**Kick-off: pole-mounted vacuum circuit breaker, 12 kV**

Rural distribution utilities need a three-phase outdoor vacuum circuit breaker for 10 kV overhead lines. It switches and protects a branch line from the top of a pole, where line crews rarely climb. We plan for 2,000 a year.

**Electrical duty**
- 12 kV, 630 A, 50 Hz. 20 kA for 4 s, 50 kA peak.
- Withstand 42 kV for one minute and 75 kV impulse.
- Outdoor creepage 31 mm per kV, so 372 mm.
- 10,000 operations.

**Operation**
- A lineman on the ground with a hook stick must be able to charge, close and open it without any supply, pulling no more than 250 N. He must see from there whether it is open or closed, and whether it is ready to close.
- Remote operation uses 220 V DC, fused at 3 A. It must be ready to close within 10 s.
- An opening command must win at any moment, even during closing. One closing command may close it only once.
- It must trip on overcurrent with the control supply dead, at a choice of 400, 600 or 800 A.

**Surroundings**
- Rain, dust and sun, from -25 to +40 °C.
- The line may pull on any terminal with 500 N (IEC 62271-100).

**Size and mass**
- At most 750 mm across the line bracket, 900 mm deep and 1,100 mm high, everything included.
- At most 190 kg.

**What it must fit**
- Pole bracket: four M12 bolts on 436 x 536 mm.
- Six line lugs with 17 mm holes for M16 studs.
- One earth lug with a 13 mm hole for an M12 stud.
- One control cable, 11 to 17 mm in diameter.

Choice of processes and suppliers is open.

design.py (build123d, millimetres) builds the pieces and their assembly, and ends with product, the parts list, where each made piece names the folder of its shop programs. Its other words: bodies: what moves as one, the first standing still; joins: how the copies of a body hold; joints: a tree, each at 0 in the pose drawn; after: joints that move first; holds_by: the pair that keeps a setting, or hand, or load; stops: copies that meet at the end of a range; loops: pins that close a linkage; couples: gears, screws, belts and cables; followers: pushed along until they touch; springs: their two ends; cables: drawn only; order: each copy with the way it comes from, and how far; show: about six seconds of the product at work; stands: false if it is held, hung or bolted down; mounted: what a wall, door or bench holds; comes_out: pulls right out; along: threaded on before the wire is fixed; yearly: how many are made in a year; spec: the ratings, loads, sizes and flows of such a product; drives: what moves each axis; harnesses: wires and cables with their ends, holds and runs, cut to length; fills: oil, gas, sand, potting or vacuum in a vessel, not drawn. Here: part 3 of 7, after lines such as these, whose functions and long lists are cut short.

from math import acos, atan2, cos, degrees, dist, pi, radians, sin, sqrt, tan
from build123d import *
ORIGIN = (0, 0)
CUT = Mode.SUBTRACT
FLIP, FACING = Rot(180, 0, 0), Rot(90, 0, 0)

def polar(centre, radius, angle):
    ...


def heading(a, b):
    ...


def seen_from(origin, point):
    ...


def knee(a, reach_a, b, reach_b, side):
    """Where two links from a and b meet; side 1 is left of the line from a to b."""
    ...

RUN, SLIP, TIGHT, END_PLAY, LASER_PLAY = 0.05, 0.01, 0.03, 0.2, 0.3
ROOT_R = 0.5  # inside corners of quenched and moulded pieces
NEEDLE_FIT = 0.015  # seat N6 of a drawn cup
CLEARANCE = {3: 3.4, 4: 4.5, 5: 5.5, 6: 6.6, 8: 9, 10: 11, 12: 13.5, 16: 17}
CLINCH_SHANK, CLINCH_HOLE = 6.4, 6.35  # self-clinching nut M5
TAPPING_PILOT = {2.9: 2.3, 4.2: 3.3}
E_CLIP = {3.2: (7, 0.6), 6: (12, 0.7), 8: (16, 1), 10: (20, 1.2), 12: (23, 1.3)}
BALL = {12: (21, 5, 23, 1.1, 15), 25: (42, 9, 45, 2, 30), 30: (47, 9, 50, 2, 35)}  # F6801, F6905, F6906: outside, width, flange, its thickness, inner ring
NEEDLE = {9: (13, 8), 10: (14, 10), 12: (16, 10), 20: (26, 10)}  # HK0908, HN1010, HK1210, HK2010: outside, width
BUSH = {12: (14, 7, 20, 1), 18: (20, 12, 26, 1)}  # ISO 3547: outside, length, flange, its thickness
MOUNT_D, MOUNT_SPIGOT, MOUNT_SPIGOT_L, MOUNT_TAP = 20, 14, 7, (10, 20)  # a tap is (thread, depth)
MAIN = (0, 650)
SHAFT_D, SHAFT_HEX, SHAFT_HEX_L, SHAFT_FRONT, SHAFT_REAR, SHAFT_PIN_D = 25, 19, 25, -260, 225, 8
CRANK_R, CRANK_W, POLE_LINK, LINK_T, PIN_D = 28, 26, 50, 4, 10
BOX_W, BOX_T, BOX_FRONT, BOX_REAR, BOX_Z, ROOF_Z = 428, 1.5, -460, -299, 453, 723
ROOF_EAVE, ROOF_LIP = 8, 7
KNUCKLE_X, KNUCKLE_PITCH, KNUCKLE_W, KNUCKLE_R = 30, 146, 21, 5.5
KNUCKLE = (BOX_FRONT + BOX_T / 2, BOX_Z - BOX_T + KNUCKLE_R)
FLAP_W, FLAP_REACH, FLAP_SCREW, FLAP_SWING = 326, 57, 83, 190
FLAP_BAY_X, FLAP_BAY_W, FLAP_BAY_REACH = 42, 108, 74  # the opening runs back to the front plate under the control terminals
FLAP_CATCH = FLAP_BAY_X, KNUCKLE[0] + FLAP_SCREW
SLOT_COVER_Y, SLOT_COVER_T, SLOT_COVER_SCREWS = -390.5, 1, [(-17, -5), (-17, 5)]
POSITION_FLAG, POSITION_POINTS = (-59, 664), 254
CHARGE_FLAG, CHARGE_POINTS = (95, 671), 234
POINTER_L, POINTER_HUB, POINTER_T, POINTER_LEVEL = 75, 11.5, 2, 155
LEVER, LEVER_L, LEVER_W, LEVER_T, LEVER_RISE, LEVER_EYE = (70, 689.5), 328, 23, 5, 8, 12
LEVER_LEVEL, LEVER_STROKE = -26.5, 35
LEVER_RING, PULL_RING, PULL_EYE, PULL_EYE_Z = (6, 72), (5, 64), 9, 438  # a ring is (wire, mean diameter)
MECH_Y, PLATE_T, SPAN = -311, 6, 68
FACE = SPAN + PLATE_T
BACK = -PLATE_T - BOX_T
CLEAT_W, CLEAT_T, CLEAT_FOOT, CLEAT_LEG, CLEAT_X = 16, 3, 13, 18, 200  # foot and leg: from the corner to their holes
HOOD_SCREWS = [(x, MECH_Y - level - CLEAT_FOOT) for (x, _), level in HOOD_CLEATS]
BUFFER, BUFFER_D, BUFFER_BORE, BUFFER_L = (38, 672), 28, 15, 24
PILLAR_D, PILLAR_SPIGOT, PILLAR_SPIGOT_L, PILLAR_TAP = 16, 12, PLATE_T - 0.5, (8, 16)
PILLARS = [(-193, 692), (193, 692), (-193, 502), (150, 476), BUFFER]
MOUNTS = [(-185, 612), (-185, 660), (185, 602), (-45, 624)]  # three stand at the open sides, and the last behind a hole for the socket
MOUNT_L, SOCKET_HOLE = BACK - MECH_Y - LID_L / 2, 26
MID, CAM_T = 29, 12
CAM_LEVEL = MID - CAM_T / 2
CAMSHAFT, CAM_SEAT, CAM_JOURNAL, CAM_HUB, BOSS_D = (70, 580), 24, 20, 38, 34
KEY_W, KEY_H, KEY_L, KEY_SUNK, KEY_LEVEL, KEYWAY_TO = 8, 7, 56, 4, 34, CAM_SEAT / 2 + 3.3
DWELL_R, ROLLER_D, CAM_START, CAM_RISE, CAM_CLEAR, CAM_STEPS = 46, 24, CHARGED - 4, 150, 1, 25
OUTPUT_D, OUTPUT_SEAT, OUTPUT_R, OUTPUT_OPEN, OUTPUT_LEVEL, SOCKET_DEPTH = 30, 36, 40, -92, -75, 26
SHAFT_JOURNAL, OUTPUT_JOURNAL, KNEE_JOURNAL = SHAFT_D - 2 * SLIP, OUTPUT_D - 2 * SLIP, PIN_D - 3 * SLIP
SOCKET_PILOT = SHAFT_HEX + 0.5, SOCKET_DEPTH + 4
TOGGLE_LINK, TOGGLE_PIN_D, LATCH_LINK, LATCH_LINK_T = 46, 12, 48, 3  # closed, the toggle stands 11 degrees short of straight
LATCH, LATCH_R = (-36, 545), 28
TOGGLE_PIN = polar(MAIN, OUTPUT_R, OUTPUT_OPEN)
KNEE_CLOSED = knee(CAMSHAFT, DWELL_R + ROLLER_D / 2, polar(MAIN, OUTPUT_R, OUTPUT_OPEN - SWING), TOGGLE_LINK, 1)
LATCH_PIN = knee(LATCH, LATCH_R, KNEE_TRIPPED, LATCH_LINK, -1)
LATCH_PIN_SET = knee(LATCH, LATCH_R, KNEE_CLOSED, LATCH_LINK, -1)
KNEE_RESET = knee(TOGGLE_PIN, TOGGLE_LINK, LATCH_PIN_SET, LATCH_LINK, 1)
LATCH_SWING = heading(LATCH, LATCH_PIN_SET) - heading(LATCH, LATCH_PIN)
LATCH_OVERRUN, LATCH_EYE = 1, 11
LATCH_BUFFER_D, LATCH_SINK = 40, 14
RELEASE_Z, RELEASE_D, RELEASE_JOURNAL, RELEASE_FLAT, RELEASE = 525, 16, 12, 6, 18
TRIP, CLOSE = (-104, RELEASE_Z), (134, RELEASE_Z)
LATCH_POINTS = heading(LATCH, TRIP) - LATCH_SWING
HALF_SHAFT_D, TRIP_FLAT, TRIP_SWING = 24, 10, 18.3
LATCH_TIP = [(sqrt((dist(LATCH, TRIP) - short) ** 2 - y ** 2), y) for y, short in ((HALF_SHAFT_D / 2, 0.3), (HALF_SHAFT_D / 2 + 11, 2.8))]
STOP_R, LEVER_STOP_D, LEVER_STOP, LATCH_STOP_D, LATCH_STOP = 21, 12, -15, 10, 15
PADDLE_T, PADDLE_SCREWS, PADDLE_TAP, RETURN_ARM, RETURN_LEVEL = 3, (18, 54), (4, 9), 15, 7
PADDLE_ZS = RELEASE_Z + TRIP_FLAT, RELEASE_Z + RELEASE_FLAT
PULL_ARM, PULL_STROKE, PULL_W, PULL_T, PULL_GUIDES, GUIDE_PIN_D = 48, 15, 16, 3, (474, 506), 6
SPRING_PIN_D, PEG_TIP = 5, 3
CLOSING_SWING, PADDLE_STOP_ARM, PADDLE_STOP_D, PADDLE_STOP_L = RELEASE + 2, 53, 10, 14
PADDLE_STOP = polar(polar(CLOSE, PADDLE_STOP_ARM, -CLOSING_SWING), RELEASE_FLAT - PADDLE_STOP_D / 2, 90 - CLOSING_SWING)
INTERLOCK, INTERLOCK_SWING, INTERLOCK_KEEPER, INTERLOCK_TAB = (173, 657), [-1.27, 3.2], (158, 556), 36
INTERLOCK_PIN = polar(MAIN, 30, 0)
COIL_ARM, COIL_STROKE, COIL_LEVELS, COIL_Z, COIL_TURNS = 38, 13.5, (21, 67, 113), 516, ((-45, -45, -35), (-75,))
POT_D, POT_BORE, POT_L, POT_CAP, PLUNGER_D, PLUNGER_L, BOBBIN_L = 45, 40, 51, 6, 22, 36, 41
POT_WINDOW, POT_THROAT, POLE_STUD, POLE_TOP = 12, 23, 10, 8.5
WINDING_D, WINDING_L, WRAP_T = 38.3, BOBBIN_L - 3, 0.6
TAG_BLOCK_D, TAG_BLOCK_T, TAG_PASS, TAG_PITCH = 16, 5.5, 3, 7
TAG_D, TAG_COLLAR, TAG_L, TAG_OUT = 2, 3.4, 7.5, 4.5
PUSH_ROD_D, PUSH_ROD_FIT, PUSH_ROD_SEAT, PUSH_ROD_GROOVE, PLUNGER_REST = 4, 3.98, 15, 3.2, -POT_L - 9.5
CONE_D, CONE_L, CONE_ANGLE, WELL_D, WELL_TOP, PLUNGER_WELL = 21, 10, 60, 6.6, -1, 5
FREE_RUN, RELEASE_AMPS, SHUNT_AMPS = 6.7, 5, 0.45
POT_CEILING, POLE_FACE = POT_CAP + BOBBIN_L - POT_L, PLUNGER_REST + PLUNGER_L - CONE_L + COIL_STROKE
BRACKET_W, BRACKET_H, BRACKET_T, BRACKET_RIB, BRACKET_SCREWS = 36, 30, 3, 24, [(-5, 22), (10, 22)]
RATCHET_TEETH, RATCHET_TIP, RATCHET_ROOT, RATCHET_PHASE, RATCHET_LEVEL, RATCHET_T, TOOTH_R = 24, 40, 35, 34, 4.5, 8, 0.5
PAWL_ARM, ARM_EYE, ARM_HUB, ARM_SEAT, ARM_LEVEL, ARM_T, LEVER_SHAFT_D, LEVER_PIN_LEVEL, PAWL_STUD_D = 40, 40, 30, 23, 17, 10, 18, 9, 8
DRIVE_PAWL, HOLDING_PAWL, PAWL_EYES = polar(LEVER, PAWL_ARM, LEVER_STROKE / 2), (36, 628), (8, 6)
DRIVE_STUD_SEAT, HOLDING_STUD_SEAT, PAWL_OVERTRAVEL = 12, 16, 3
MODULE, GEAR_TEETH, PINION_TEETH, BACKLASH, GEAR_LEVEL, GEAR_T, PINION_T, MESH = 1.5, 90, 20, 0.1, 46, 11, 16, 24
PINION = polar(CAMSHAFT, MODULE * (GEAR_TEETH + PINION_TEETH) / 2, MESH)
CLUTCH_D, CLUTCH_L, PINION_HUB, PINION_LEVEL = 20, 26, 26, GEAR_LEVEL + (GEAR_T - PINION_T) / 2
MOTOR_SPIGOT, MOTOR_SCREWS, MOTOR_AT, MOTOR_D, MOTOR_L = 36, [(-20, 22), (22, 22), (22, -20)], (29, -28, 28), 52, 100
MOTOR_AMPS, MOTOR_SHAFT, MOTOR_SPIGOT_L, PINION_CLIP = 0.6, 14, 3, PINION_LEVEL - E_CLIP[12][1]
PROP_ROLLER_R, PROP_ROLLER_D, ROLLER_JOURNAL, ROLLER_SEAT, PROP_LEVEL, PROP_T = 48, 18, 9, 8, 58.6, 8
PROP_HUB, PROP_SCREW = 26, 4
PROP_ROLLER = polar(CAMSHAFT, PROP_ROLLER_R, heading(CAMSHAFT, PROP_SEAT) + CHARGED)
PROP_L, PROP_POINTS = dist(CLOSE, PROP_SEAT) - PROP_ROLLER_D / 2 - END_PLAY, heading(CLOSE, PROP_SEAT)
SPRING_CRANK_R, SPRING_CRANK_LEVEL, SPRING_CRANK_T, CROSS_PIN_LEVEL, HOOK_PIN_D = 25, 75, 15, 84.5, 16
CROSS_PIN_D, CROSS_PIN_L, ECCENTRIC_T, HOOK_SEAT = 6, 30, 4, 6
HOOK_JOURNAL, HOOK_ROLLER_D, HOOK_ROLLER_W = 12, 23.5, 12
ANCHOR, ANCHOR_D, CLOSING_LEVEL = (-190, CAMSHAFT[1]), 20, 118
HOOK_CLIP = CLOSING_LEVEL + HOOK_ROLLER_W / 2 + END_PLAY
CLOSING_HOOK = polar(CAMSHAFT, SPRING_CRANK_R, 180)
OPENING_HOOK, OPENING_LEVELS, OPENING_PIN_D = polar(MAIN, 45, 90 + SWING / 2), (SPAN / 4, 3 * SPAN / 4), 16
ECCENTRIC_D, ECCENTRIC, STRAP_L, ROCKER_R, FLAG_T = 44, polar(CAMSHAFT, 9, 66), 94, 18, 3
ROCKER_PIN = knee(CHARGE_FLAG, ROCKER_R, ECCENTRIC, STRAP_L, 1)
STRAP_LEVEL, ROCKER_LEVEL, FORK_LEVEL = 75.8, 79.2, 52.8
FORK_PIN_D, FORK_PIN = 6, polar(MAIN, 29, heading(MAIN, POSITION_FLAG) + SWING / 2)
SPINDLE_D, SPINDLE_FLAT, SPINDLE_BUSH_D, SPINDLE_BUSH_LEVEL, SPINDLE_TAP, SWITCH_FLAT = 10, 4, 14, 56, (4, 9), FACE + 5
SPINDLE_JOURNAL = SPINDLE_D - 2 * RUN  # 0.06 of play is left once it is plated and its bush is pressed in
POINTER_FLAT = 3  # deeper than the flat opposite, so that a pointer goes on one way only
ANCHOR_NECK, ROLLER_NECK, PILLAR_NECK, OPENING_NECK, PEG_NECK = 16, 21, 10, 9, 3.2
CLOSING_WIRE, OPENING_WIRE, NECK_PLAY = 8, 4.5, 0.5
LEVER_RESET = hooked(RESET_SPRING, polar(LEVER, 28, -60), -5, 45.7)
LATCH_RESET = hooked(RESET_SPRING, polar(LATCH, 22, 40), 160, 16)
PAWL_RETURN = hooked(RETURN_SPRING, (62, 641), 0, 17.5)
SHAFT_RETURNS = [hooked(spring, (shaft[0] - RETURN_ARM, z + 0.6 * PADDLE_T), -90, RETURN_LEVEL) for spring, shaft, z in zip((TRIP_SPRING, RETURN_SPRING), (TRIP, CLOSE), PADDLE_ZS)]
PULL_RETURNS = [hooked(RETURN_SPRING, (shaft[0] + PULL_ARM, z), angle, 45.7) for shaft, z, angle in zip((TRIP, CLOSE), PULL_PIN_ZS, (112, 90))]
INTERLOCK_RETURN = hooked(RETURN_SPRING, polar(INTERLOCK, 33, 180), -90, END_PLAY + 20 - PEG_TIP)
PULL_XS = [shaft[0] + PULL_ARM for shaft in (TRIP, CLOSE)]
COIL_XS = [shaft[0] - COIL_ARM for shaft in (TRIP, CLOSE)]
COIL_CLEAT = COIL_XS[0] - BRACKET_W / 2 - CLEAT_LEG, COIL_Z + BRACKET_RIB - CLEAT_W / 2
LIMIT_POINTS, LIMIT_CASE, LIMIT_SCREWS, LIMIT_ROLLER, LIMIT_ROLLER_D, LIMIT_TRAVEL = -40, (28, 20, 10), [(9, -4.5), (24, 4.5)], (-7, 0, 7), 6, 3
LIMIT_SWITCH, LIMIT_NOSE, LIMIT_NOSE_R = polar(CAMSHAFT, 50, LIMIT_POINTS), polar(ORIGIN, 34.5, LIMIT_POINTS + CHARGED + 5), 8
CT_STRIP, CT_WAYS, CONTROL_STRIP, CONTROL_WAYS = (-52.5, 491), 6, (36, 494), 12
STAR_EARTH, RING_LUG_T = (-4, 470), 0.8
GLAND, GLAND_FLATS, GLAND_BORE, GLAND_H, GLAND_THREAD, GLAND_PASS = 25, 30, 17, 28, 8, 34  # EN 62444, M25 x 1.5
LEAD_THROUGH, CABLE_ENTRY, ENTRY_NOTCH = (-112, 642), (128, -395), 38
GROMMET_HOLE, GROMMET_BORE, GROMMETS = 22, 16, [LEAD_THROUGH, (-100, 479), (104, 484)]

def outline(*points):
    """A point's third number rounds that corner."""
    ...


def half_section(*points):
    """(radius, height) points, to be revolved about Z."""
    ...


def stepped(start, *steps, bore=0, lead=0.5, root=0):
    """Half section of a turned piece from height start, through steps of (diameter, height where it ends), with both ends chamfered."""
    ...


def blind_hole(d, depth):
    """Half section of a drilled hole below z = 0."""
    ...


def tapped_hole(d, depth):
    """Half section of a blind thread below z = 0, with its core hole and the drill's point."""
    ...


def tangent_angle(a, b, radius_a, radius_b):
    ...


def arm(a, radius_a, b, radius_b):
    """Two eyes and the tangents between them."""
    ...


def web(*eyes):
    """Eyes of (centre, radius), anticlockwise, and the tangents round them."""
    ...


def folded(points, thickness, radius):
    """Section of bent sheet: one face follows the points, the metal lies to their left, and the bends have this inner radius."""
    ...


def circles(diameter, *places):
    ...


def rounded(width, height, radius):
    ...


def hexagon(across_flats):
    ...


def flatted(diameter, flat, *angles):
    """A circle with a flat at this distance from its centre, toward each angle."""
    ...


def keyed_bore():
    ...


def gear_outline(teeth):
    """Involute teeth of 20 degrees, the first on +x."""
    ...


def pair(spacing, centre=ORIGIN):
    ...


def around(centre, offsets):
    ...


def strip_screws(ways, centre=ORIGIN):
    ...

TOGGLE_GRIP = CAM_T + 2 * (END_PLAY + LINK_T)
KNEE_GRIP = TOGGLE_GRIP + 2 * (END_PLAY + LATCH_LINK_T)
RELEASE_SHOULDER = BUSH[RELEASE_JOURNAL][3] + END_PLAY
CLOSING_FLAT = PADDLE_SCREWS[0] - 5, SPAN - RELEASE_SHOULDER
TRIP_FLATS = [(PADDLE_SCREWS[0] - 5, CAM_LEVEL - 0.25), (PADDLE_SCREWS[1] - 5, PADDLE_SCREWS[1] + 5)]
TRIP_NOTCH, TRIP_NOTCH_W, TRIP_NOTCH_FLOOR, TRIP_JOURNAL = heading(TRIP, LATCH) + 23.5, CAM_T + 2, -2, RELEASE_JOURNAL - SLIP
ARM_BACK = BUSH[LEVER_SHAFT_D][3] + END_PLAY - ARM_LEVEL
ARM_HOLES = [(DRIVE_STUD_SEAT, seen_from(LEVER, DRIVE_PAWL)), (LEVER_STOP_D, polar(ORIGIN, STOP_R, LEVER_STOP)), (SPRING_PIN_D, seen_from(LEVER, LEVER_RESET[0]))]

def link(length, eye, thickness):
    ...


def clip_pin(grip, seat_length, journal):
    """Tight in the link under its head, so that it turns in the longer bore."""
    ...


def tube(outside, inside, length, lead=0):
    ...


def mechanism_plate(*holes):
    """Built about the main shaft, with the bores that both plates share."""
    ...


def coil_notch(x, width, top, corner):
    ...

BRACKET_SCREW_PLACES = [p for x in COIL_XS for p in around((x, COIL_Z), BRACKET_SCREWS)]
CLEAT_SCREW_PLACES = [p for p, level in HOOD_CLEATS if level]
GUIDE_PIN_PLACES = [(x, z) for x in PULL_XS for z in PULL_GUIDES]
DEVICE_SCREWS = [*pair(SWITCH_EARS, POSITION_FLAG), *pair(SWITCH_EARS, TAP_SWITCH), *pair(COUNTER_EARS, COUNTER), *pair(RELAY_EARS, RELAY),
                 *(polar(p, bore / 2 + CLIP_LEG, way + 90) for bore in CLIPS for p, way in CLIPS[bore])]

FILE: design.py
LIMIT_SCREW_PLACES = [polar(LIMIT_SWITCH, dist(ORIGIN, p), LIMIT_POINTS + heading(ORIGIN, p)) for p in LIMIT_SCREWS]
RAIL_SCREWS = [*strip_screws(CONTROL_WAYS, CONTROL_STRIP), *strip_screws(CT_WAYS, CT_STRIP)]


def make_rear_plate():
    with BuildPart() as plate:
        add(mechanism_plate((MOUNT_SPIGOT, MOUNTS), (GLAND_PASS, [LEAD_THROUGH]), (5, BRACKET_SCREW_PLACES + CLEAT_SCREW_PLACES), (HOLDING_STUD_SEAT, [HOLDING_PAWL]),
                            (SPRING_PIN_D, [INTERLOCK, INTERLOCK_KEEPER, *(spring[1] for spring in (LATCH_RESET, INTERLOCK_RETURN, *SHAFT_RETURNS))]),
                            (PADDLE_STOP_D, [PADDLE_STOP])))
        with BuildSketch():  # the slots' ends stop the lever, and the latch as it resets
            for pivot, d, start, swing in ((LEVER, LEVER_STOP_D, LEVER_STOP, -LEVER_STROKE),
                                           (LATCH, LATCH_STOP_D, LATCH_POINTS + LATCH_STOP - LATCH_SINK, LATCH_SINK + LATCH_SWING + LATCH_OVERRUN)):
                path = Edge.make_three_point_arc(*(polar(seen_from(MAIN, pivot), STOP_R, start + k * swing / 2) for k in range(3)))
                SlotArc(path, d + LASER_PLAY)
            for x in COIL_XS:
                add(coil_notch(x, PLUNGER_D, COIL_Z + 2, 2))
        extrude(amount=PLATE_T, mode=CUT)
    return plate.part


def make_front_plate():
    with BuildPart() as plate:
        add(mechanism_plate((SPINDLE_BUSH_D, [POSITION_FLAG, CHARGE_FLAG]), (MOTOR_SPIGOT, [PINION]), (CLEARANCE[6], around(PINION, MOTOR_SCREWS)),
                            (SPRING_PIN_D, [*GUIDE_PIN_PLACES, *(spring[1] for spring in (LEVER_RESET, *PULL_RETURNS))]),
                            (4, [*DEVICE_SCREWS, *RAIL_SCREWS, STAR_EARTH]), (3, LIMIT_SCREW_PLACES), (GROMMET_HOLE, GROMMETS), (SOCKET_HOLE, MOUNTS[-1:]),
                            (5, [*CLEAT_SCREW_PLACES, COIL_CLEAT])))
        for width, top, corner in ((POT_D + 2, COIL_Z + 2, 2), (BRACKET_W + 4, COIL_Z + COIL_ARM, 5)):  # the trip coils and their paddle pass here
            extrude(coil_notch(COIL_XS[0], width, top, corner), PLATE_T, mode=CUT)
        extrude(circles(TAG_BLOCK_D + 6, seen_from(MAIN, (COIL_XS[0] + POT_D / 2 - 5, COIL_Z - POT_L / 2))), PLATE_T, mode=CUT)  # and their tags here
    return plate.part


def hook_necks(diameter):
    """The grooves in which the opening springs hang."""
    half = (OPENING_WIRE + NECK_PLAY) / 2
    return [stepped(level - half, (2 * PILLAR_D, level + half), bore=diameter, lead=0).face() for level in OPENING_LEVELS]


def spigoted_bar():
    with BuildPart() as bar:
        spigot = PILLAR_SPIGOT - RUN
        revolve(stepped(-PILLAR_SPIGOT_L, (spigot, 0), (PILLAR_D, SPAN), (spigot, SPAN + PILLAR_SPIGOT_L)), Axis.Z)
    return bar.part


def make_pillar():
    """Its spigots hold the plates' bores in line."""
    with BuildPart() as pillar:
        add(spigoted_bar())
        for mouth in (Pos(0, 0, -PILLAR_SPIGOT_L) * FLIP, Pos(0, 0, SPAN + PILLAR_SPIGOT_L)):
            revolve(mouth * tapped_hole(*PILLAR_TAP), Axis.Z, mode=CUT)
    return pillar.part


def make_spring_pillar():
    with BuildPart() as pillar:
        add(make_pillar())
        revolve(hook_necks(PILLAR_NECK), Axis.Z, mode=CUT)
    return pillar.part


def make_spring_anchor():
    with BuildPart() as anchor:
        half = (CLOSING_WIRE + NECK_PLAY) / 2
        revolve(stepped(-PLATE_T, (ANCHOR_D - RUN, 0), (ANCHOR_D + 4, SPAN), (ANCHOR_D - RUN, CLOSING_LEVEL - half), (ANCHOR_NECK, CLOSING_LEVEL + half),
                        (ANCHOR_D - RUN, CLOSING_LEVEL + 9)), Axis.Z)
    return anchor.part


def make_cleat():
    """Built about its screw in a plate. Four hang hood and floor on the two plates, and one props the trip coils."""
    with BuildPart() as cleat:
        half = CLEAT_W / 2
        extrude(Plane.YZ * folded([(-CLEAT_LEG, CLEAT_FOOT + half), (-CLEAT_LEG, 0), (half, 0)], CLEAT_T, CLEAT_T), half, both=True)
        extrude(circles(CLEARANCE[5]), CLEAT_T, mode=CUT)
        extrude(Plane.XZ * circles(CLINCH_HOLE, (0, CLEAT_FOOT)), CLEAT_LEG, mode=CUT)
    return cleat.part


def make_bearing_boss():
    """Its light press in the plate closes the bore to 26 N6, the seat of HK2010."""
    with BuildPart() as boss:
        revolve(stepped(-PLATE_T, (BOSS_D + NEEDLE_FIT, 0), (BOSS_D + 8, 4), bore=NEEDLE[CAM_JOURNAL][0] - SLIP), Axis.Z)
    return boss.part


def make_buffer():
    return tube(BUFFER_D, BUFFER_BORE, BUFFER_L)


def make_latch_buffer():
    return tube(LATCH_BUFFER_D, BUFFER_BORE, BUFFER_L)


def make_buffer_pin():
    """Carries the latch's buffer, and is shut in between the plates."""
    return spigoted_bar()


# ---- Charging

def key_seat():
    with BuildSketch(Plane.YZ.offset(CAM_SEAT / 2 - KEY_SUNK)) as sketch:
        with Locations((0, KEY_LEVEL)):
            SlotOverall(KEY_L, KEY_W, rotation=90)
    return sketch.sketch


def make_camshaft():
    with BuildPart() as shaft:
        revolve(stepped(-PLATE_T, (CAM_JOURNAL, RATCHET_LEVEL), (CAM_SEAT + TIGHT, SPAN - RATCHET_LEVEL), (CAM_JOURNAL, SPRING_CRANK_LEVEL + SPRING_CRANK_T), root=2 * ROOT_R), Axis.Z)
        extrude(key_seat(), KEY_H, mode=CUT)
        fillet(shaft.faces().filter_by(Axis.X).sort_by(SortBy.AREA)[-1].edges(), ROOT_R)
        extrude(Plane.XZ * circles(CROSS_PIN_D, (0, CROSS_PIN_LEVEL)), CAM_JOURNAL, both=True, mode=CUT)
    return shaft.part


def lift(share):
    """The camshaft's angle and the knee's place, this far through the cam's harmonic rise."""
    low, high = dist(CAMSHAFT, KNEE_RESET) - CAM_CLEAR, dist(CAMSHAFT, KNEE_CLOSED)
    return CAM_START + CAM_RISE * share, knee(CAMSHAFT, low + (high - low) * (1 - cos(pi * share)) / 2, LATCH_PIN_SET, LATCH_LINK, -1)


def roller_path(share):
    """The middle of the knee's roller, seen from the cam."""
    turn, place = lift(share)
    return polar(ORIGIN, dist(CAMSHAFT, place), heading(CAMSHAFT, place) + turn)

def cam_outline():
    """Drawn as it lies discharged. Charged, its hollow faces the knee, which drops in and lets the latch reset."""
    shares, hollow = [k / CAM_STEPS for k in range(CAM_STEPS + 1)], ROLLER_D / 2 + CAM_CLEAR
    ways = [heading(roller_path(share - 0.001), roller_path(share + 0.001)) for share in shares]
    rise = [polar(roller_path(share), ROLLER_D / 2, way + 90) for share, way in zip(shares, ways)]
    centre = polar(rise[0], hollow, ways[0] - 90)
    nose = knee(ORIGIN, DWELL_R, centre, hollow, -1)
    with BuildSketch() as sketch:
        with BuildLine():
            Spline(*rise, tangents=[polar(ORIGIN, 1, way) for way in (ways[0], ways[-1])])
            ThreePointArc(rise[-1], polar(ORIGIN, DWELL_R, ways[-1]), nose)
            ThreePointArc(nose, polar(centre, hollow, ways[0] + 150), rise[0])
        make_face()
        fillet(sketch.vertices().sort_by_distance((*nose, 0))[0], 1)
    return sketch.sketch


def cam_body(disc, bore):
    with BuildPart() as cam:
        extrude(disc, CAM_T)
        revolve(stepped(RATCHET_LEVEL + RATCHET_T - CAM_LEVEL, (CAM_HUB, 0), (CAM_HUB + 4, CAM_T), (CAM_HUB, GEAR_LEVEL - CAM_LEVEL), root=3 * ROOT_R), Axis.Z)
        extrude(bore, SPAN, both=True, mode=CUT)
    return cam.part


def make_cam():
    return cam_body(cam_outline(), keyed_bore())


def ratchet_root(tooth):
    return polar(CAMSHAFT, RATCHET_ROOT, RATCHET_PHASE + tooth * 360 / RATCHET_TEETH)


def ratchet_tip(tooth):
    return polar(CAMSHAFT, RATCHET_TIP, RATCHET_PHASE + tooth * 360 / RATCHET_TEETH)


def pawl_nose(tooth, behind=0.1):
    """Where a pawl's nose rests, this far up the ramp behind that tooth."""
    return polar(ratchet_root(tooth), behind, heading(ratchet_root(tooth), ratchet_tip(tooth + 1)))


def make_ratchet_wheel():
    with BuildPart() as wheel:
        with BuildSketch() as teeth:
            Polygon(*(seen_from(CAMSHAFT, p) for k in range(RATCHET_TEETH) for p in (ratchet_tip(k), ratchet_root(k))), align=None)
            fillet(teeth.vertices(), TOOTH_R)
        extrude(amount=RATCHET_T)
        extrude(keyed_bore(), RATCHET_T, mode=CUT)
    return wheel.part


def pawl(pivot, spring_pin, nose, *points):
    with BuildPart() as finger:
        extrude(Pos(seen_from(pivot, ORIGIN)) * outline((*nose, TOOTH_R), *points), RATCHET_T)
        extrude(arm(ORIGIN, PAWL_EYES[0], seen_from(pivot, spring_pin), PAWL_EYES[1]), RATCHET_T)
        extrude(circles(PAWL_STUD_D), RATCHET_T, mode=CUT)
        extrude(circles(SPRING_PIN_D, seen_from(pivot, spring_pin)), RATCHET_T, mode=CUT)
    return finger.part


def make_drive_pawl():
    """Its thrust points into the tooth's root over the whole stroke. That gains two teeth, with 3 degrees to spare going and 2 coming back."""
    nose, pin = pawl_nose(0, PAWL_OVERTRAVEL), PAWL_RETURN[1]
    flanks = [polar(pin, PAWL_EYES[1], heading(DRIVE_PAWL, pin) + side * tangent_angle(DRIVE_PAWL, pin, *PAWL_EYES)) for side in (1, -1)]
    return pawl(DRIVE_PAWL, pin, nose, (*polar(nose, 24, RATCHET_PHASE + 1), 8), *flanks, (*polar(nose, 17, RATCHET_PHASE + 30), 12))


def make_holding_pawl():
    nose, pin = pawl_nose(4), PAWL_RETURN[0]
    return pawl(HOLDING_PAWL, pin, nose, polar(nose, 24, 96), HOLDING_PAWL, polar(HOLDING_PAWL, 7, -90), (*polar(nose, 15, 157), 10))


def pawl_stud(seat_d, seat_length):
    with BuildPart() as stud:
        groove = RATCHET_LEVEL + RATCHET_T + END_PLAY
        revolve(stepped(-seat_length, (seat_d + TIGHT, 0), (seat_d + 2, RATCHET_LEVEL - END_PLAY), (PAWL_STUD_D - RUN, groove),
                        (6, groove + E_CLIP[6][1] + 0.05), (PAWL_STUD_D - RUN, groove + 2.5)), Axis.Z)  # DIN 6799 groove 6
    return stud.part


def make_drive_pawl_stud():
    return pawl_stud(DRIVE_STUD_SEAT, ARM_T)


def make_holding_pawl_stud():
    return pawl_stud(HOLDING_STUD_SEAT, PLATE_T)


def make_lever_stop():
    """Welded in the arm and along the hub, it takes the hand's full force, 3.9 kN here, at the end of the stroke."""
    with BuildPart() as pin:
        revolve(stepped(0.5 - PLATE_T, (LEVER_STOP_D - RUN, ARM_LEVEL + ARM_T)), Axis.Z)
    return pin.part


def make_pawl_hub():
    with BuildPart() as hub:
        revolve(stepped(ARM_BACK, (ARM_HUB, 0), (ARM_SEAT - RUN, ARM_T), bore=LEVER_SHAFT_D), Axis.Z)
        extrude(Plane.XZ * circles(CROSS_PIN_D, (0, LEVER_PIN_LEVEL - ARM_LEVEL)), ARM_HUB, both=True, mode=CUT)
    return hub.part


def make_pawl_arm():
    with BuildPart() as lever:
        extrude(web((ORIGIN, ARM_EYE / 2), (seen_from(LEVER, LEVER_RESET[0]), 6), (seen_from(LEVER, DRIVE_PAWL), 12)), ARM_T)
        for diameter, place in ((ARM_SEAT, ORIGIN), *ARM_HOLES):
            extrude(circles(diameter, place), ARM_T, mode=CUT)
    return lever.part


def make_lever_shaft():
    with BuildPart() as shaft:
        shoulder = BUSH[LEVER_SHAFT_D][3] - BUSH[LEVER_SHAFT_D][1] - END_PLAY
        revolve(stepped(LEVER_LEVEL, (LEVER_SHAFT_D - RUN, LEVER_LEVEL + LEVER_T), (24, shoulder), (LEVER_SHAFT_D - RUN, FACE + 4)), Axis.Z)
        extrude(Plane.XZ * circles(CROSS_PIN_D, (0, LEVER_PIN_LEVEL)), LEVER_SHAFT_D, both=True, mode=CUT)
    return shaft.part


def gear_body(rim, bore):
    with BuildPart() as wheel:
        extrude(rim, GEAR_T, dir=(0, 0, 1))
        extrude(circles(CAM_HUB), SPAN - RATCHET_LEVEL - GEAR_LEVEL)
        extrude(bore, SPAN, mode=CUT)
    return wheel.part


def make_gear_wheel():
    with BuildPart() as wheel:
        add(gear_body(gear_outline(GEAR_TEETH), keyed_bore()))
        extrude(circles(ROLLER_SEAT, seen_from(CAMSHAFT, PROP_ROLLER)), GEAR_T, mode=CUT)
    return wheel.part


def pinion_body(rim):
    """The clutch's two bearing rows carry the tooth force, and it overruns while lever or spring outrun the motor."""
    with BuildPart() as pinion:
        extrude(rim, PINION_T, dir=(0, 0, 1))
        revolve(stepped(0, (PINION_HUB, FACE - MOTOR_SPIGOT_L - END_PLAY - PINION_LEVEL)), Axis.Z)
        extrude(circles(CLUTCH_D - NEEDLE_FIT), SPAN, mode=CUT)  # seat for the roller clutch HFL1426
    return pinion.part


def make_pinion():
    return pinion_body(gear_outline(PINION_TEETH))


def needle_seat(bore):
    return NEEDLE[bore][0] - NEEDLE_FIT


def make_prop_roller():
    return tube(PROP_ROLLER_D, needle_seat(ROLLER_JOURNAL), PROP_T, lead=0.4)


def roller_stud(seat_d, seat_length, journal, width):
    with BuildPart() as stud:
        revolve(stepped(-seat_length, (seat_d + TIGHT, 0), (journal, width + 2 * END_PLAY), (journal + 5, width + 2)), Axis.Z)
    return stud.part


def make_roller_stud():
    return roller_stud(ROLLER_SEAT, GEAR_T, ROLLER_JOURNAL, PROP_T)


def spring_crank_web():
    return web((ORIGIN, 18), (LIMIT_NOSE, LIMIT_NOSE_R), (seen_from(CAMSHAFT, CLOSING_HOOK), 14))


def make_spring_crank():
    with BuildPart() as crank:
        extrude(circles(ECCENTRIC_D - LASER_PLAY, seen_from(CAMSHAFT, ECCENTRIC)), ECCENTRIC_T)  # drives the charge pointer
        extrude(Pos(0, 0, ECCENTRIC_T) * spring_crank_web(), SPRING_CRANK_T - ECCENTRIC_T)
        extrude(circles(CAM_JOURNAL), SPRING_CRANK_T, mode=CUT)
        extrude(Pos(0, 0, HOOK_SEAT) * circles(HOOK_PIN_D, seen_from(CAMSHAFT, CLOSING_HOOK)), SPRING_CRANK_T, mode=CUT)
        extrude(Plane.XZ * circles(CROSS_PIN_D, (0, CROSS_PIN_LEVEL - SPRING_CRANK_LEVEL)), CROSS_PIN_L, both=True, mode=CUT)
    return crank.part


def make_hook_pin():
    with BuildPart() as pin:
        revolve(stepped(SPRING_CRANK_LEVEL + HOOK_SEAT, (HOOK_PIN_D, 2 * CLOSING_LEVEL - HOOK_CLIP), (HOOK_JOURNAL, HOOK_CLIP),
                        (10, HOOK_CLIP + E_CLIP[10][1] + 0.05), (HOOK_JOURNAL, HOOK_CLIP + 3.5)), Axis.Z)  # DIN 6799 groove 10
    return pin.part


def make_hook_roller():
    """It stands still in the closing spring's eye, while the pin turns in its needles."""
    with BuildPart() as roller:
        rim, half = HOOK_ROLLER_W / 2, (CLOSING_WIRE + NECK_PLAY) / 2
        revolve(stepped(-rim, (HOOK_ROLLER_D, -half), (ROLLER_NECK, half), (HOOK_ROLLER_D, rim), bore=needle_seat(HOOK_JOURNAL)), Axis.Z)
    return roller.part


# ---- Toggle, latch and releases

def make_output_shaft():
    with BuildPart() as shaft:
        shoulder = BALL[OUTPUT_D][3] + END_PLAY
        revolve(stepped(OUTPUT_LEVEL, (OUTPUT_JOURNAL, shoulder), (OUTPUT_SEAT - RUN, SPAN - shoulder), (OUTPUT_JOURNAL, FACE + 4), lead=1), Axis.Z)
        revolve(Pos(0, 0, OUTPUT_LEVEL) * FLIP * blind_hole(*SOCKET_PILOT), Axis.Z, mode=CUT)  # pilot and chip room for the broach
        extrude(Pos(0, 0, OUTPUT_LEVEL) * hexagon(SHAFT_HEX), SOCKET_DEPTH, mode=CUT)
    return shaft.part


def make_output_crank():
    with BuildPart() as crank:
        half = BUFFER[1] - BUFFER_D / 2 - MAIN[1]
        extrude(circles(OUTPUT_SEAT + 20), CAM_T)
        extrude(arm(ORIGIN, half, (BUFFER[0] + 3, 0), half), CAM_T)  # lands on the buffer
        for place, root, eye, hole in ((TOGGLE_PIN, 18, 12, TOGGLE_PIN_D), (OPENING_HOOK, 13, 13, OPENING_PIN_D), (FORK_PIN, 14, 7, FORK_PIN_D - TIGHT)):
            extrude(arm(ORIGIN, root, seen_from(MAIN, place), eye), CAM_T)
            extrude(circles(hole, seen_from(MAIN, place)), CAM_T, mode=CUT)
        extrude(circles(FORK_PIN_D - TIGHT, seen_from(MAIN, INTERLOCK_PIN)), CAM_T, mode=CUT)
        extrude(circles(OUTPUT_SEAT), CAM_T, mode=CUT)
    return crank.part


def make_opening_pin():
    with BuildPart() as pin:
        (rear, front), head = OPENING_LEVELS, 7
        revolve(stepped(rear - head, (OPENING_PIN_D - RUN, CAM_LEVEL), (OPENING_PIN_D + TIGHT, CAM_LEVEL + CAM_T), (OPENING_PIN_D + 2, front + head)), Axis.Z)
        revolve(hook_necks(OPENING_NECK), Axis.Z, mode=CUT)
    return pin.part


def make_toggle_link():
    return link(TOGGLE_LINK, 10, LINK_T)


def make_latch_link():
    return link(LATCH_LINK, 9, LATCH_LINK_T)


def make_toggle_pin():
    with BuildPart() as pin:
        revolve(stepped(0, (PIN_D + TIGHT, LINK_T), (TOGGLE_PIN_D - RUN, TOGGLE_GRIP - LINK_T), (PIN_D + TIGHT, TOGGLE_GRIP)), Axis.Z)
    return pin.part


def make_knee_pin():
    return clip_pin(KNEE_GRIP, LATCH_LINK_T, KNEE_JOURNAL)


def make_knee_roller():
    return tube(ROLLER_D, needle_seat(PIN_D), CAM_T, lead=0.5)


def make_link_spacer():
    return tube(16, PIN_D + 0.2, LINK_T)


def make_latch():
    """Its finger lies along +x, and bears on the half-shaft when set. Its end is a ramp, which turns the half-shaft's lip aside as it resets."""
    def local(point):
        return polar(ORIGIN, dist(LATCH, point), heading(LATCH, point) - LATCH_POINTS)

    with BuildPart() as latch:
        extrude(circles(32), CAM_T)
        extrude(outline((0, -14), (55, HALF_SHAFT_D / 2), *LATCH_TIP, (0, 14)), CAM_T)
        for place, eye, hole in ((LATCH_PIN, LATCH_EYE, PIN_D), (LATCH_RESET[0], 6, SPRING_PIN_D)):
            extrude(arm(ORIGIN, 13, local(place), eye), CAM_T)
            extrude(circles(hole, local(place)), CAM_T, mode=CUT)
        extrude(circles(LATCH_STOP_D - TIGHT, polar(ORIGIN, STOP_R, LATCH_STOP)), CAM_T, mode=CUT)
        extrude(circles(RELEASE_D), CAM_T, mode=CUT)
    return latch.part


def small_shaft(journal, *steps, root=0):
    """Runs in both plates; the steps lie between its journals."""
    with BuildPart() as shaft:
        revolve(stepped(0.5 - PLATE_T, (journal, RELEASE_SHOULDER), *steps, (journal, FACE - 0.5), root=root), Axis.Z)
    return shaft.part


def make_latch_shaft():
    groove = CAM_LEVEL + CAM_T
    return small_shaft(RELEASE_JOURNAL - RUN, (RELEASE_D + 3, CAM_LEVEL), (RELEASE_D + 2 * TIGHT, groove), (12, groove + E_CLIP[12][1] + 0.05),  # DIN 6799 groove 12
                       (RELEASE_D - RUN, SPAN - RELEASE_SHOULDER))


def paddle_seat(flat, start, end):
    with BuildPart() as room:
        with Locations((0, flat, start)):
            Box(RELEASE_D, RELEASE_D, end - start, align=(Align.CENTER, Align.MIN, Align.MIN))
    return room.part


def closing_shaft_blank():
    return small_shaft(RELEASE_JOURNAL - RUN, (RELEASE_D, SPAN - RELEASE_SHOULDER))


def make_closing_shaft():
    with BuildPart() as shaft:
        add(closing_shaft_blank())
        add(paddle_seat(RELEASE_FLAT, *CLOSING_FLAT), mode=CUT)
        extrude(Plane.XZ * circles(PADDLE_TAP[0], *((0, level) for level in PADDLE_SCREWS)), RELEASE_D, both=True, mode=CUT)
    return shaft.part


def half_shaft_blank():
    return small_shaft(TRIP_JOURNAL, (RELEASE_D, TRIP_FLATS[0][0]), (HALF_SHAFT_D, TRIP_FLATS[1][1]), (RELEASE_D, SPAN - RELEASE_SHOULDER), root=ROOT_R)


def make_half_shaft():
    """The latch bears on it with 140 N and overlaps it by 1.6, and passes through the notch once it has turned 7.6 degrees."""
    with BuildPart() as shaft:
        add(half_shaft_blank())
        for span, level in zip(TRIP_FLATS, PADDLE_SCREWS):
            add(paddle_seat(TRIP_FLAT, *span), mode=CUT)
            revolve(Pos(0, TRIP_FLAT, level) * FACING * FLIP * tapped_hole(*PADDLE_TAP), Axis((0, 0, level), (0, 1, 0)), mode=CUT)
        notch = Pos(TRIP_NOTCH_FLOOR + HALF_SHAFT_D / 2, MID) * rounded(HALF_SHAFT_D, TRIP_NOTCH_W, ROOT_R)
        extrude(Rot(0, 0, TRIP_NOTCH) * (Plane.XZ * notch), HALF_SHAFT_D, both=True, mode=CUT)
    return shaft.part


def closing_prop_blank(stock=0):
    """Its end is an arc about its shaft, so that it leaves the roller without pushing the cam back."""
    with BuildPart() as prop:
        with BuildSketch():
            add(arm(ORIGIN, PROP_HUB / 2, (PROP_L, 0), 5))
            Circle(PROP_L + stock, mode=Mode.INTERSECT)
            add(flatted(RELEASE_D + 2 * RUN, RELEASE_FLAT, 90 - PROP_POINTS), mode=CUT)
        extrude(amount=PROP_T)
    return prop.part


def make_closing_prop():
    with BuildPart() as prop:
        add(closing_prop_blank())
        extrude(Plane.XZ * circles(PROP_SCREW, (0, PROP_T / 2)), PROP_HUB, mode=CUT)
    return prop.part


def paddle(*points):
    """Points are (x from the shaft, level)."""
    with BuildPart() as plate:
        with BuildSketch() as sketch:
            Polygon(*((x, -level) for x, level in points), align=None)
            fillet(sketch.vertices(), 1.5)
            with Locations((-RETURN_ARM, 2 - RETURN_LEVEL)):  # the return spring hangs on this tongue
                Rectangle(PADDLE_T, 12, align=(Align.CENTER, Align.MAX))
                RectangleRounded(5, 3, 0.8, align=(Align.CENTER, Align.MIN))
        extrude(amount=PADDLE_T)
        extrude(circles(CLEARANCE[4], *((0, -level) for level in PADDLE_SCREWS)), PADDLE_T, mode=CUT)
    return plate.part


PADDLE_BANDS = [level + side * 4.5 for level in PADDLE_SCREWS for side in (-1, 1)]


def make_trip_paddle():
    """Its broad web carries the outer coils' push to the shaft, between the latch and the front plate."""
    a, b, c, d = PADDLE_BANDS
    left, inner, right, front = -COIL_ARM - 8, 13 - COIL_ARM, PULL_ARM + 10, COIL_LEVELS[-1] + 5
    near, far, edge = MID + TRIP_NOTCH_W / 2 + 2, SPAN - 3, -RELEASE_D / 2
    return paddle((left, a), (6, a), (6, b), (inner, b), (inner, near), (edge, near), (edge, c), (right, c), (right, d), (edge, d), (edge, far), (inner, far),
                  (inner, front), (left, front))


def make_closing_paddle():
    """Its broad wing carries the ring's pull to the interlock's hook."""
    a, b, c, d = PADDLE_BANDS
    left, right, notch, strip = -COIL_ARM - 6, PULL_ARM + 10, PULL_ARM - 7, SPAN - PULL_T - 1.5
    return paddle((left, a), (INTERLOCK_TAB, a), (INTERLOCK_TAB, 0.5), (right, 0.5), (right, c - 10), (notch, c - 10), (notch, c), (right, c),
                  (right, strip), (notch, strip), (notch, d), (-6, d), (-6, b), (left, b))


def make_interlock_lever():
    """The open breaker holds its tail up. Once it closes, the hook springs under the closing paddle, so that the cam cannot run from under the knee."""
    x, z = seen_from(INTERLOCK, (CLOSE[0] + INTERLOCK_TAB - 1.5, RELEASE_Z + RELEASE_FLAT - 0.5))
    pin, keeper, peg = (seen_from(INTERLOCK, p) for p in (INTERLOCK_PIN, INTERLOCK_KEEPER, INTERLOCK_RETURN[0]))
    slot = [polar(ORIGIN, dist(ORIGIN, keeper), heading(ORIGIN, keeper) + side * INTERLOCK_SWING[1]) for side in (1, -1)]
    half, play = -pin[1] - FORK_PIN_D / 2, LASER_PLAY
    with BuildPart() as lever:
        with BuildSketch():
            add(arm(ORIGIN, half, (pin[0] - 0.5, 0), half))
            add(arm(ORIGIN, 9, peg, 6.5))
            add(arm(ORIGIN, 5, keeper, 5))
            add(arm(slot[0], 8, slot[1], 8))
            add(outline((x - 17.5, keeper[1]), (x - 17.5, z - 19, 8), (x, z - 19, 1), (x, z, 0.5), (x - 7.5, z, 1.5), (x - 7.5, keeper[1])))
            add(arm(polar(slot[0], play, heading(*slot)), GUIDE_PIN_D / 2 + play, polar(slot[1], -play, heading(*slot)), GUIDE_PIN_D / 2 + play), mode=CUT)
            Circle((GUIDE_PIN_D + play) / 2, mode=CUT)
            add(circles(SPRING_PIN_D, peg), mode=CUT)
        extrude(amount=PULL_T)
    return lever.part


def make_pull_strip(pin_z):
    with BuildPart() as strip:
        top = (0, pin_z - PULL_EYE_Z)
        extrude(arm(ORIGIN, PULL_W / 2, top, PULL_W / 2), PULL_T)
        extrude(circles(PULL_EYE), PULL_T, mode=CUT)
        extrude(circles(SPRING_PIN_D, top), PULL_T, mode=CUT)
        for z in PULL_GUIDES:
            half = GUIDE_PIN_D / 2 + 0.1
            extrude(arm((0, z - PULL_EYE_Z + 0.1), half, (0, z - PULL_EYE_Z + PULL_STROKE - 0.1), half), PULL_T, mode=CUT)
    return strip.part


def shoulder_pin(shank):
    with BuildPart() as pin:
        revolve(stepped(-shank, (SPRING_PIN_D + TIGHT, 0), (GUIDE_PIN_D, PULL_T + 0.5), (10, PULL_T + 2), lead=0.3), Axis.Z)
    return pin.part


def make_guide_pin():
    return shoulder_pin(PLATE_T)


# ---- Release coils

def coil_bracket(levels, rib=False):
    with BuildPart() as bracket:
        half, length, relief = BRACKET_W / 2, levels[-1] + 12, 2 * BRACKET_T
        extrude(Plane.YZ.offset(half) * folded([(-length, 0), ORIGIN, (0, BRACKET_H)], BRACKET_T, BRACKET_T), BRACKET_W - relief, dir=(-1, 0, 0))
        if rib:
            start = relief + BRACKET_T
            extrude(Plane.XZ.offset(start) * folded([(-half, BRACKET_RIB), (-half, 0), ORIGIN], BRACKET_T, BRACKET_T), length - start, dir=(0, -1, 0))
            extrude(Plane.YZ * circles(CLINCH_HOLE, (-FACE - CLEAT_FOOT, COIL_CLEAT[1] - COIL_Z)), -half, mode=CUT)
        extrude(circles(10.5, *((0, -level) for level in levels)), BRACKET_T, mode=CUT)
        extrude(Plane.XZ * circles(CLEARANCE[5], *BRACKET_SCREWS), BRACKET_T, mode=CUT)
    return bracket.part


def make_trip_bracket():
    """Its rib is screwed to a cleat on the front plate, whose wide hole sets the outer coil's free run."""
    return coil_bracket(COIL_LEVELS, rib=True)


def make_closing_bracket():
    return coil_bracket(COIL_LEVELS[:1])


def make_coil_pot():
    with BuildPart() as pot:
        revolve(stepped(-POT_L, (POT_D, 0), bore=POLE_STUD + 0.1), Axis.Z)
        extrude(Pos(0, 0, POT_CEILING) * circles(POT_BORE), -POT_L, mode=CUT)
        extrude(Plane.YZ * circles(POT_WINDOW, (0, -POT_L / 2)), POT_D, mode=CUT)  # the tag block's seat
    return pot.part


def make_coil_pole():
    with BuildPart() as pole:
        revolve(stepped(POLE_FACE, (PLUNGER_D, POT_CEILING), (POLE_STUD, POLE_TOP), bore=PUSH_ROD_D + 0.3, lead=0), Axis.Z)
        chamfer(pole.edges().group_by(Axis.Z)[-1].sort_by(SortBy.RADIUS)[-1], 0.5)
        extrude(Pos(0, 0, WELL_TOP) * circles(WELL_D), POLE_FACE, mode=CUT)
        revolve(half_section((0, POLE_FACE), (CONE_D / 2, POLE_FACE), (0, POLE_FACE + CONE_D / 2 / tan(radians(CONE_ANGLE / 2)))), Axis.Z, mode=CUT)
    return pole.part


def make_coil_cap():
    """The plunger passes through it, so that the flux enters sideways and only the working gap pulls."""
    with BuildPart() as cap:
        revolve(stepped(0, (POT_BORE + 2 * TIGHT, POT_CAP), bore=POT_THROAT), Axis.Z)
    return cap.part


def make_coil_bobbin():
    with BuildPart() as bobbin:
        bore, barrel, rim = PLUNGER_D / 2 + 0.1, PLUNGER_D / 2 + 1.25, POT_BORE / 2 - 0.1
        lower = [(bore + 0.2, 0), (rim, 0), (rim, 1.4), (barrel, 1.5, ROOT_R)]
        revolve(half_section((bore, BOBBIN_L / 2), *lower, *((r, BOBBIN_L - z, *radius) for r, z, *radius in reversed(lower))), Axis.Z)
    return bobbin.part


def make_coil_winding():
    with BuildPart() as winding:
        inner = PLUNGER_D / 2 + 1.25
        revolve(half_section((inner, 0, ROOT_R), (WINDING_D / 2, 0), (WINDING_D / 2, WINDING_L), (inner, WINDING_L, ROOT_R)), Axis.Z)
    return winding.part


def make_coil_wrap():
    return tube(WINDING_D + 2 * WRAP_T, WINDING_D, WINDING_L)


def make_tag_block():
    """It lines the pot's window. The winding's sleeved ends pass its middle, slack, to two moulded-in tags, which carry the coil's flying leads."""
    with BuildPart() as block:
        rim, seat_r, depth = TAG_BLOCK_D / 2, POT_WINDOW / 2, (POT_D - POT_BORE) / 2
        revolve(half_section((TAG_PASS / 2, -depth), (seat_r, -depth), (seat_r, 0), (rim, 0), (rim - 0.2, TAG_BLOCK_T, ROOT_R), (TAG_PASS / 2 + 0.1, TAG_BLOCK_T)), Axis.Z)
        extrude(Pos(0, 0, TAG_BLOCK_T) * circles(TAG_D, *pair(TAG_PITCH)), TAG_OUT - TAG_L, mode=CUT)
    return block.part


def make_coil_plunger():
    """The cone adds pull while the gap is wide; the shoulder lands before it can wedge."""
    with BuildPart() as plunger:
        shoulder, foot = PLUNGER_L - CONE_L, CONE_D / 2 - END_PLAY
        revolve(stepped(0, (PLUNGER_D, shoulder), lead=0.3), Axis.Z)
        revolve(half_section((0, shoulder), (foot, shoulder), (foot - CONE_L * tan(radians(CONE_ANGLE / 2)), PLUNGER_L), (0, PLUNGER_L)), Axis.Z)
        extrude(Pos(0, 0, PLUNGER_L) * circles(WELL_D), -PLUNGER_WELL, mode=CUT)
        revolve(Pos(0, 0, PLUNGER_L) * blind_hole(PUSH_ROD_FIT, PUSH_ROD_SEAT + 1), Axis.Z, mode=CUT)
    return plunger.part


def make_push_rod():
    """Of brass, so that the flux crosses the air gap. At rest the plunger hangs by its clip, which lies on the pole's stud."""
    with BuildPart() as rod:
        revolve(stepped(PLUNGER_REST + PLUNGER_L - PUSH_ROD_SEAT, (PUSH_ROD_D, POLE_TOP), (PUSH_ROD_GROOVE, POLE_TOP + E_CLIP[PUSH_ROD_GROOVE][1] + 0.05),
                        (PUSH_ROD_D, PADDLE_ZS[0] - COIL_Z - FREE_RUN), lead=0), Axis.Z)  # DIN 6799 groove 3.2
        chamfer(rod.edges().group_by(Axis.Z)[0], 0.4)
        fillet(rod.edges().group_by(Axis.Z)[-1], 1.2)
    return rod.part


# ---- Pointer drives

def make_spindle_bush():
    with BuildPart() as bush:
        revolve(stepped(SPINDLE_BUSH_LEVEL - SPAN, (18, 0), (SPINDLE_BUSH_D + TIGHT, PLATE_T), bore=SPINDLE_D), Axis.Z)
    return bush.part


SPINDLE_END = POINTER_LEVEL + POINTER_T - END_PLAY


def pointer_seat(play):
    with BuildSketch() as sketch:
        add(flatted(SPINDLE_D + 2 * play, SPINDLE_FLAT + max(play, 0), 0))
        add(flatted(2 * SPINDLE_D, POINTER_FLAT + max(play, 0), 180), mode=Mode.INTERSECT)
    return sketch.sketch


def spindle(start, *steps):
    with BuildPart() as shaft:
        revolve(stepped(start, *steps, (SPINDLE_JOURNAL, POINTER_LEVEL), lead=0), Axis.Z)
        extrude(Pos(0, 0, POINTER_LEVEL) * pointer_seat(-RUN), SPINDLE_END - POINTER_LEVEL)
        revolve(Pos(0, 0, SPINDLE_END) * tapped_hole(*SPINDLE_TAP), Axis.Z, mode=CUT)
    return shaft.part


POSITION_CLIP, CHARGE_CLIP = FACE + END_PLAY, SPINDLE_BUSH_LEVEL - END_PLAY - E_CLIP[8][1]


def make_position_spindle():
    with BuildPart() as shaft:
        add(spindle(FORK_LEVEL - 2, (SPINDLE_JOURNAL, POSITION_CLIP), (8, POSITION_CLIP + E_CLIP[8][1] + 0.05)))
        with Locations((SPINDLE_FLAT, 0, SWITCH_FLAT)):  # turns the auxiliary switch
            Box(SPINDLE_D, SPINDLE_D, POINTER_LEVEL, align=(Align.MIN, Align.CENTER, Align.MIN), mode=CUT)
    return shaft.part


def make_charge_spindle():
    return spindle(CHARGE_CLIP - 2, (SPINDLE_JOURNAL, CHARGE_CLIP), (8, CHARGE_CLIP + E_CLIP[8][1] + 0.05), (SPINDLE_JOURNAL, FACE + END_PLAY), (14, ROCKER_LEVEL))


def make_position_fork():
    with BuildPart() as fork:
        extrude(arm(ORIGIN, 10, (31, 0), 8), FLAG_T)
        extrude(arm((29, 0), 3.1, (45, 0), 3.1), FLAG_T, mode=CUT)
        extrude(circles(SPINDLE_D), FLAG_T, mode=CUT)
    return fork.part


def make_charge_rocker():
    with BuildPart() as rocker:
        pin = seen_from(CHARGE_FLAG, ROCKER_PIN)
        extrude(arm(ORIGIN, 9, pin, 6), FLAG_T)
        extrude(circles(SPINDLE_D), FLAG_T, mode=CUT)
        extrude(circles(SPRING_PIN_D, pin), FLAG_T, mode=CUT)
    return rocker.part


def make_rocker_pin():
    return shoulder_pin(FLAG_T)


def make_eccentric_strap():
    with BuildPart() as strap:
        extrude(circles(ECCENTRIC_D + 10), FLAG_T)
        extrude(arm(ORIGIN, 6, (STRAP_L, 0), 6), FLAG_T)
        extrude(circles(ECCENTRIC_D), FLAG_T, mode=CUT)
        extrude(circles(GUIDE_PIN_D + 0.2, (STRAP_L, 0)), FLAG_T, mode=CUT)
    return strap.part


# ---- Mechanism box and what stands out of it

SLOT_SCREW_PLACES = [p for x in PULL_XS for p in around((x, SLOT_COVER_Y), SLOT_COVER_SCREWS)]

def make_box_back():
    """Back wall and floor, built about their outer corner."""
    def local(x, y):
        return x, y - MECH_Y + BACK

    with BuildPart() as back:
        extrude(Plane.YZ * folded([(local(0, BOX_FRONT + BOX_T)[1], 0), ORIGIN, (0, ROOF_Z - ROOF_LIP - 0.5 - BOX_Z)], BOX_T, BOX_T), BOX_W / 2 - BOX_T - 0.3, both=True)
        for diameter, places in ((BALL[OUTPUT_D][0] + 1, [MAIN]), (BUSH[LEVER_SHAFT_D][0] + 1, [LEVER]), (GLAND_PASS, [LEAD_THROUGH]),
                                 (CLEARANCE[8], PILLARS), (MOUNT_SPIGOT + 1, MOUNTS)):
            extrude(Plane.XZ * circles(diameter, *(seen_from((0, BOX_Z), p) for p in places)), BOX_T, mode=CUT)
        with BuildSketch():  # the floor's openings
            with Locations(local(KNUCKLE_X, KNUCKLE[0])):
                RectangleRounded(FLAP_W - 4, 2 * (FLAP_REACH - 5), 4)
            add(circles(ENTRY_NOTCH + 6, local(*CABLE_ENTRY)), mode=CUT)
            with Locations(local(FLAP_BAY_X, KNUCKLE[0])):
                RectangleRounded(FLAP_BAY_W, 2 * FLAP_BAY_REACH, 4)
            add(circles(CLINCH_HOLE, local(*FLAP_CATCH)))
            with Locations(*(local(x, MECH_Y - SPAN + PULL_T + 2) for x in PULL_XS)):
                RectangleRounded(PULL_W + 2, 45, 2, align=(Align.CENTER, Align.MAX))
            add(circles(CLEARANCE[5], *(local(*p) for p in HOOD_SCREWS)))
            add(circles(TAPPING_PILOT[2.9], *(local(*p) for p in SLOT_SCREW_PLACES)))
            add(circles(GLAND + 0.3, local(*CABLE_ENTRY)))  # gland hole M25
        extrude(amount=BOX_T, mode=CUT)
    return back.part


def make_slot_cover():
    with BuildPart() as cover:  # shuts the floor in front of a pull strip
        extrude(Pos(-6, 0) * rounded(36, 21, 2), -SLOT_COVER_T)
        extrude(circles(CLEARANCE[3], *SLOT_COVER_SCREWS), -SLOT_COVER_T, mode=CUT)
    return cover.part
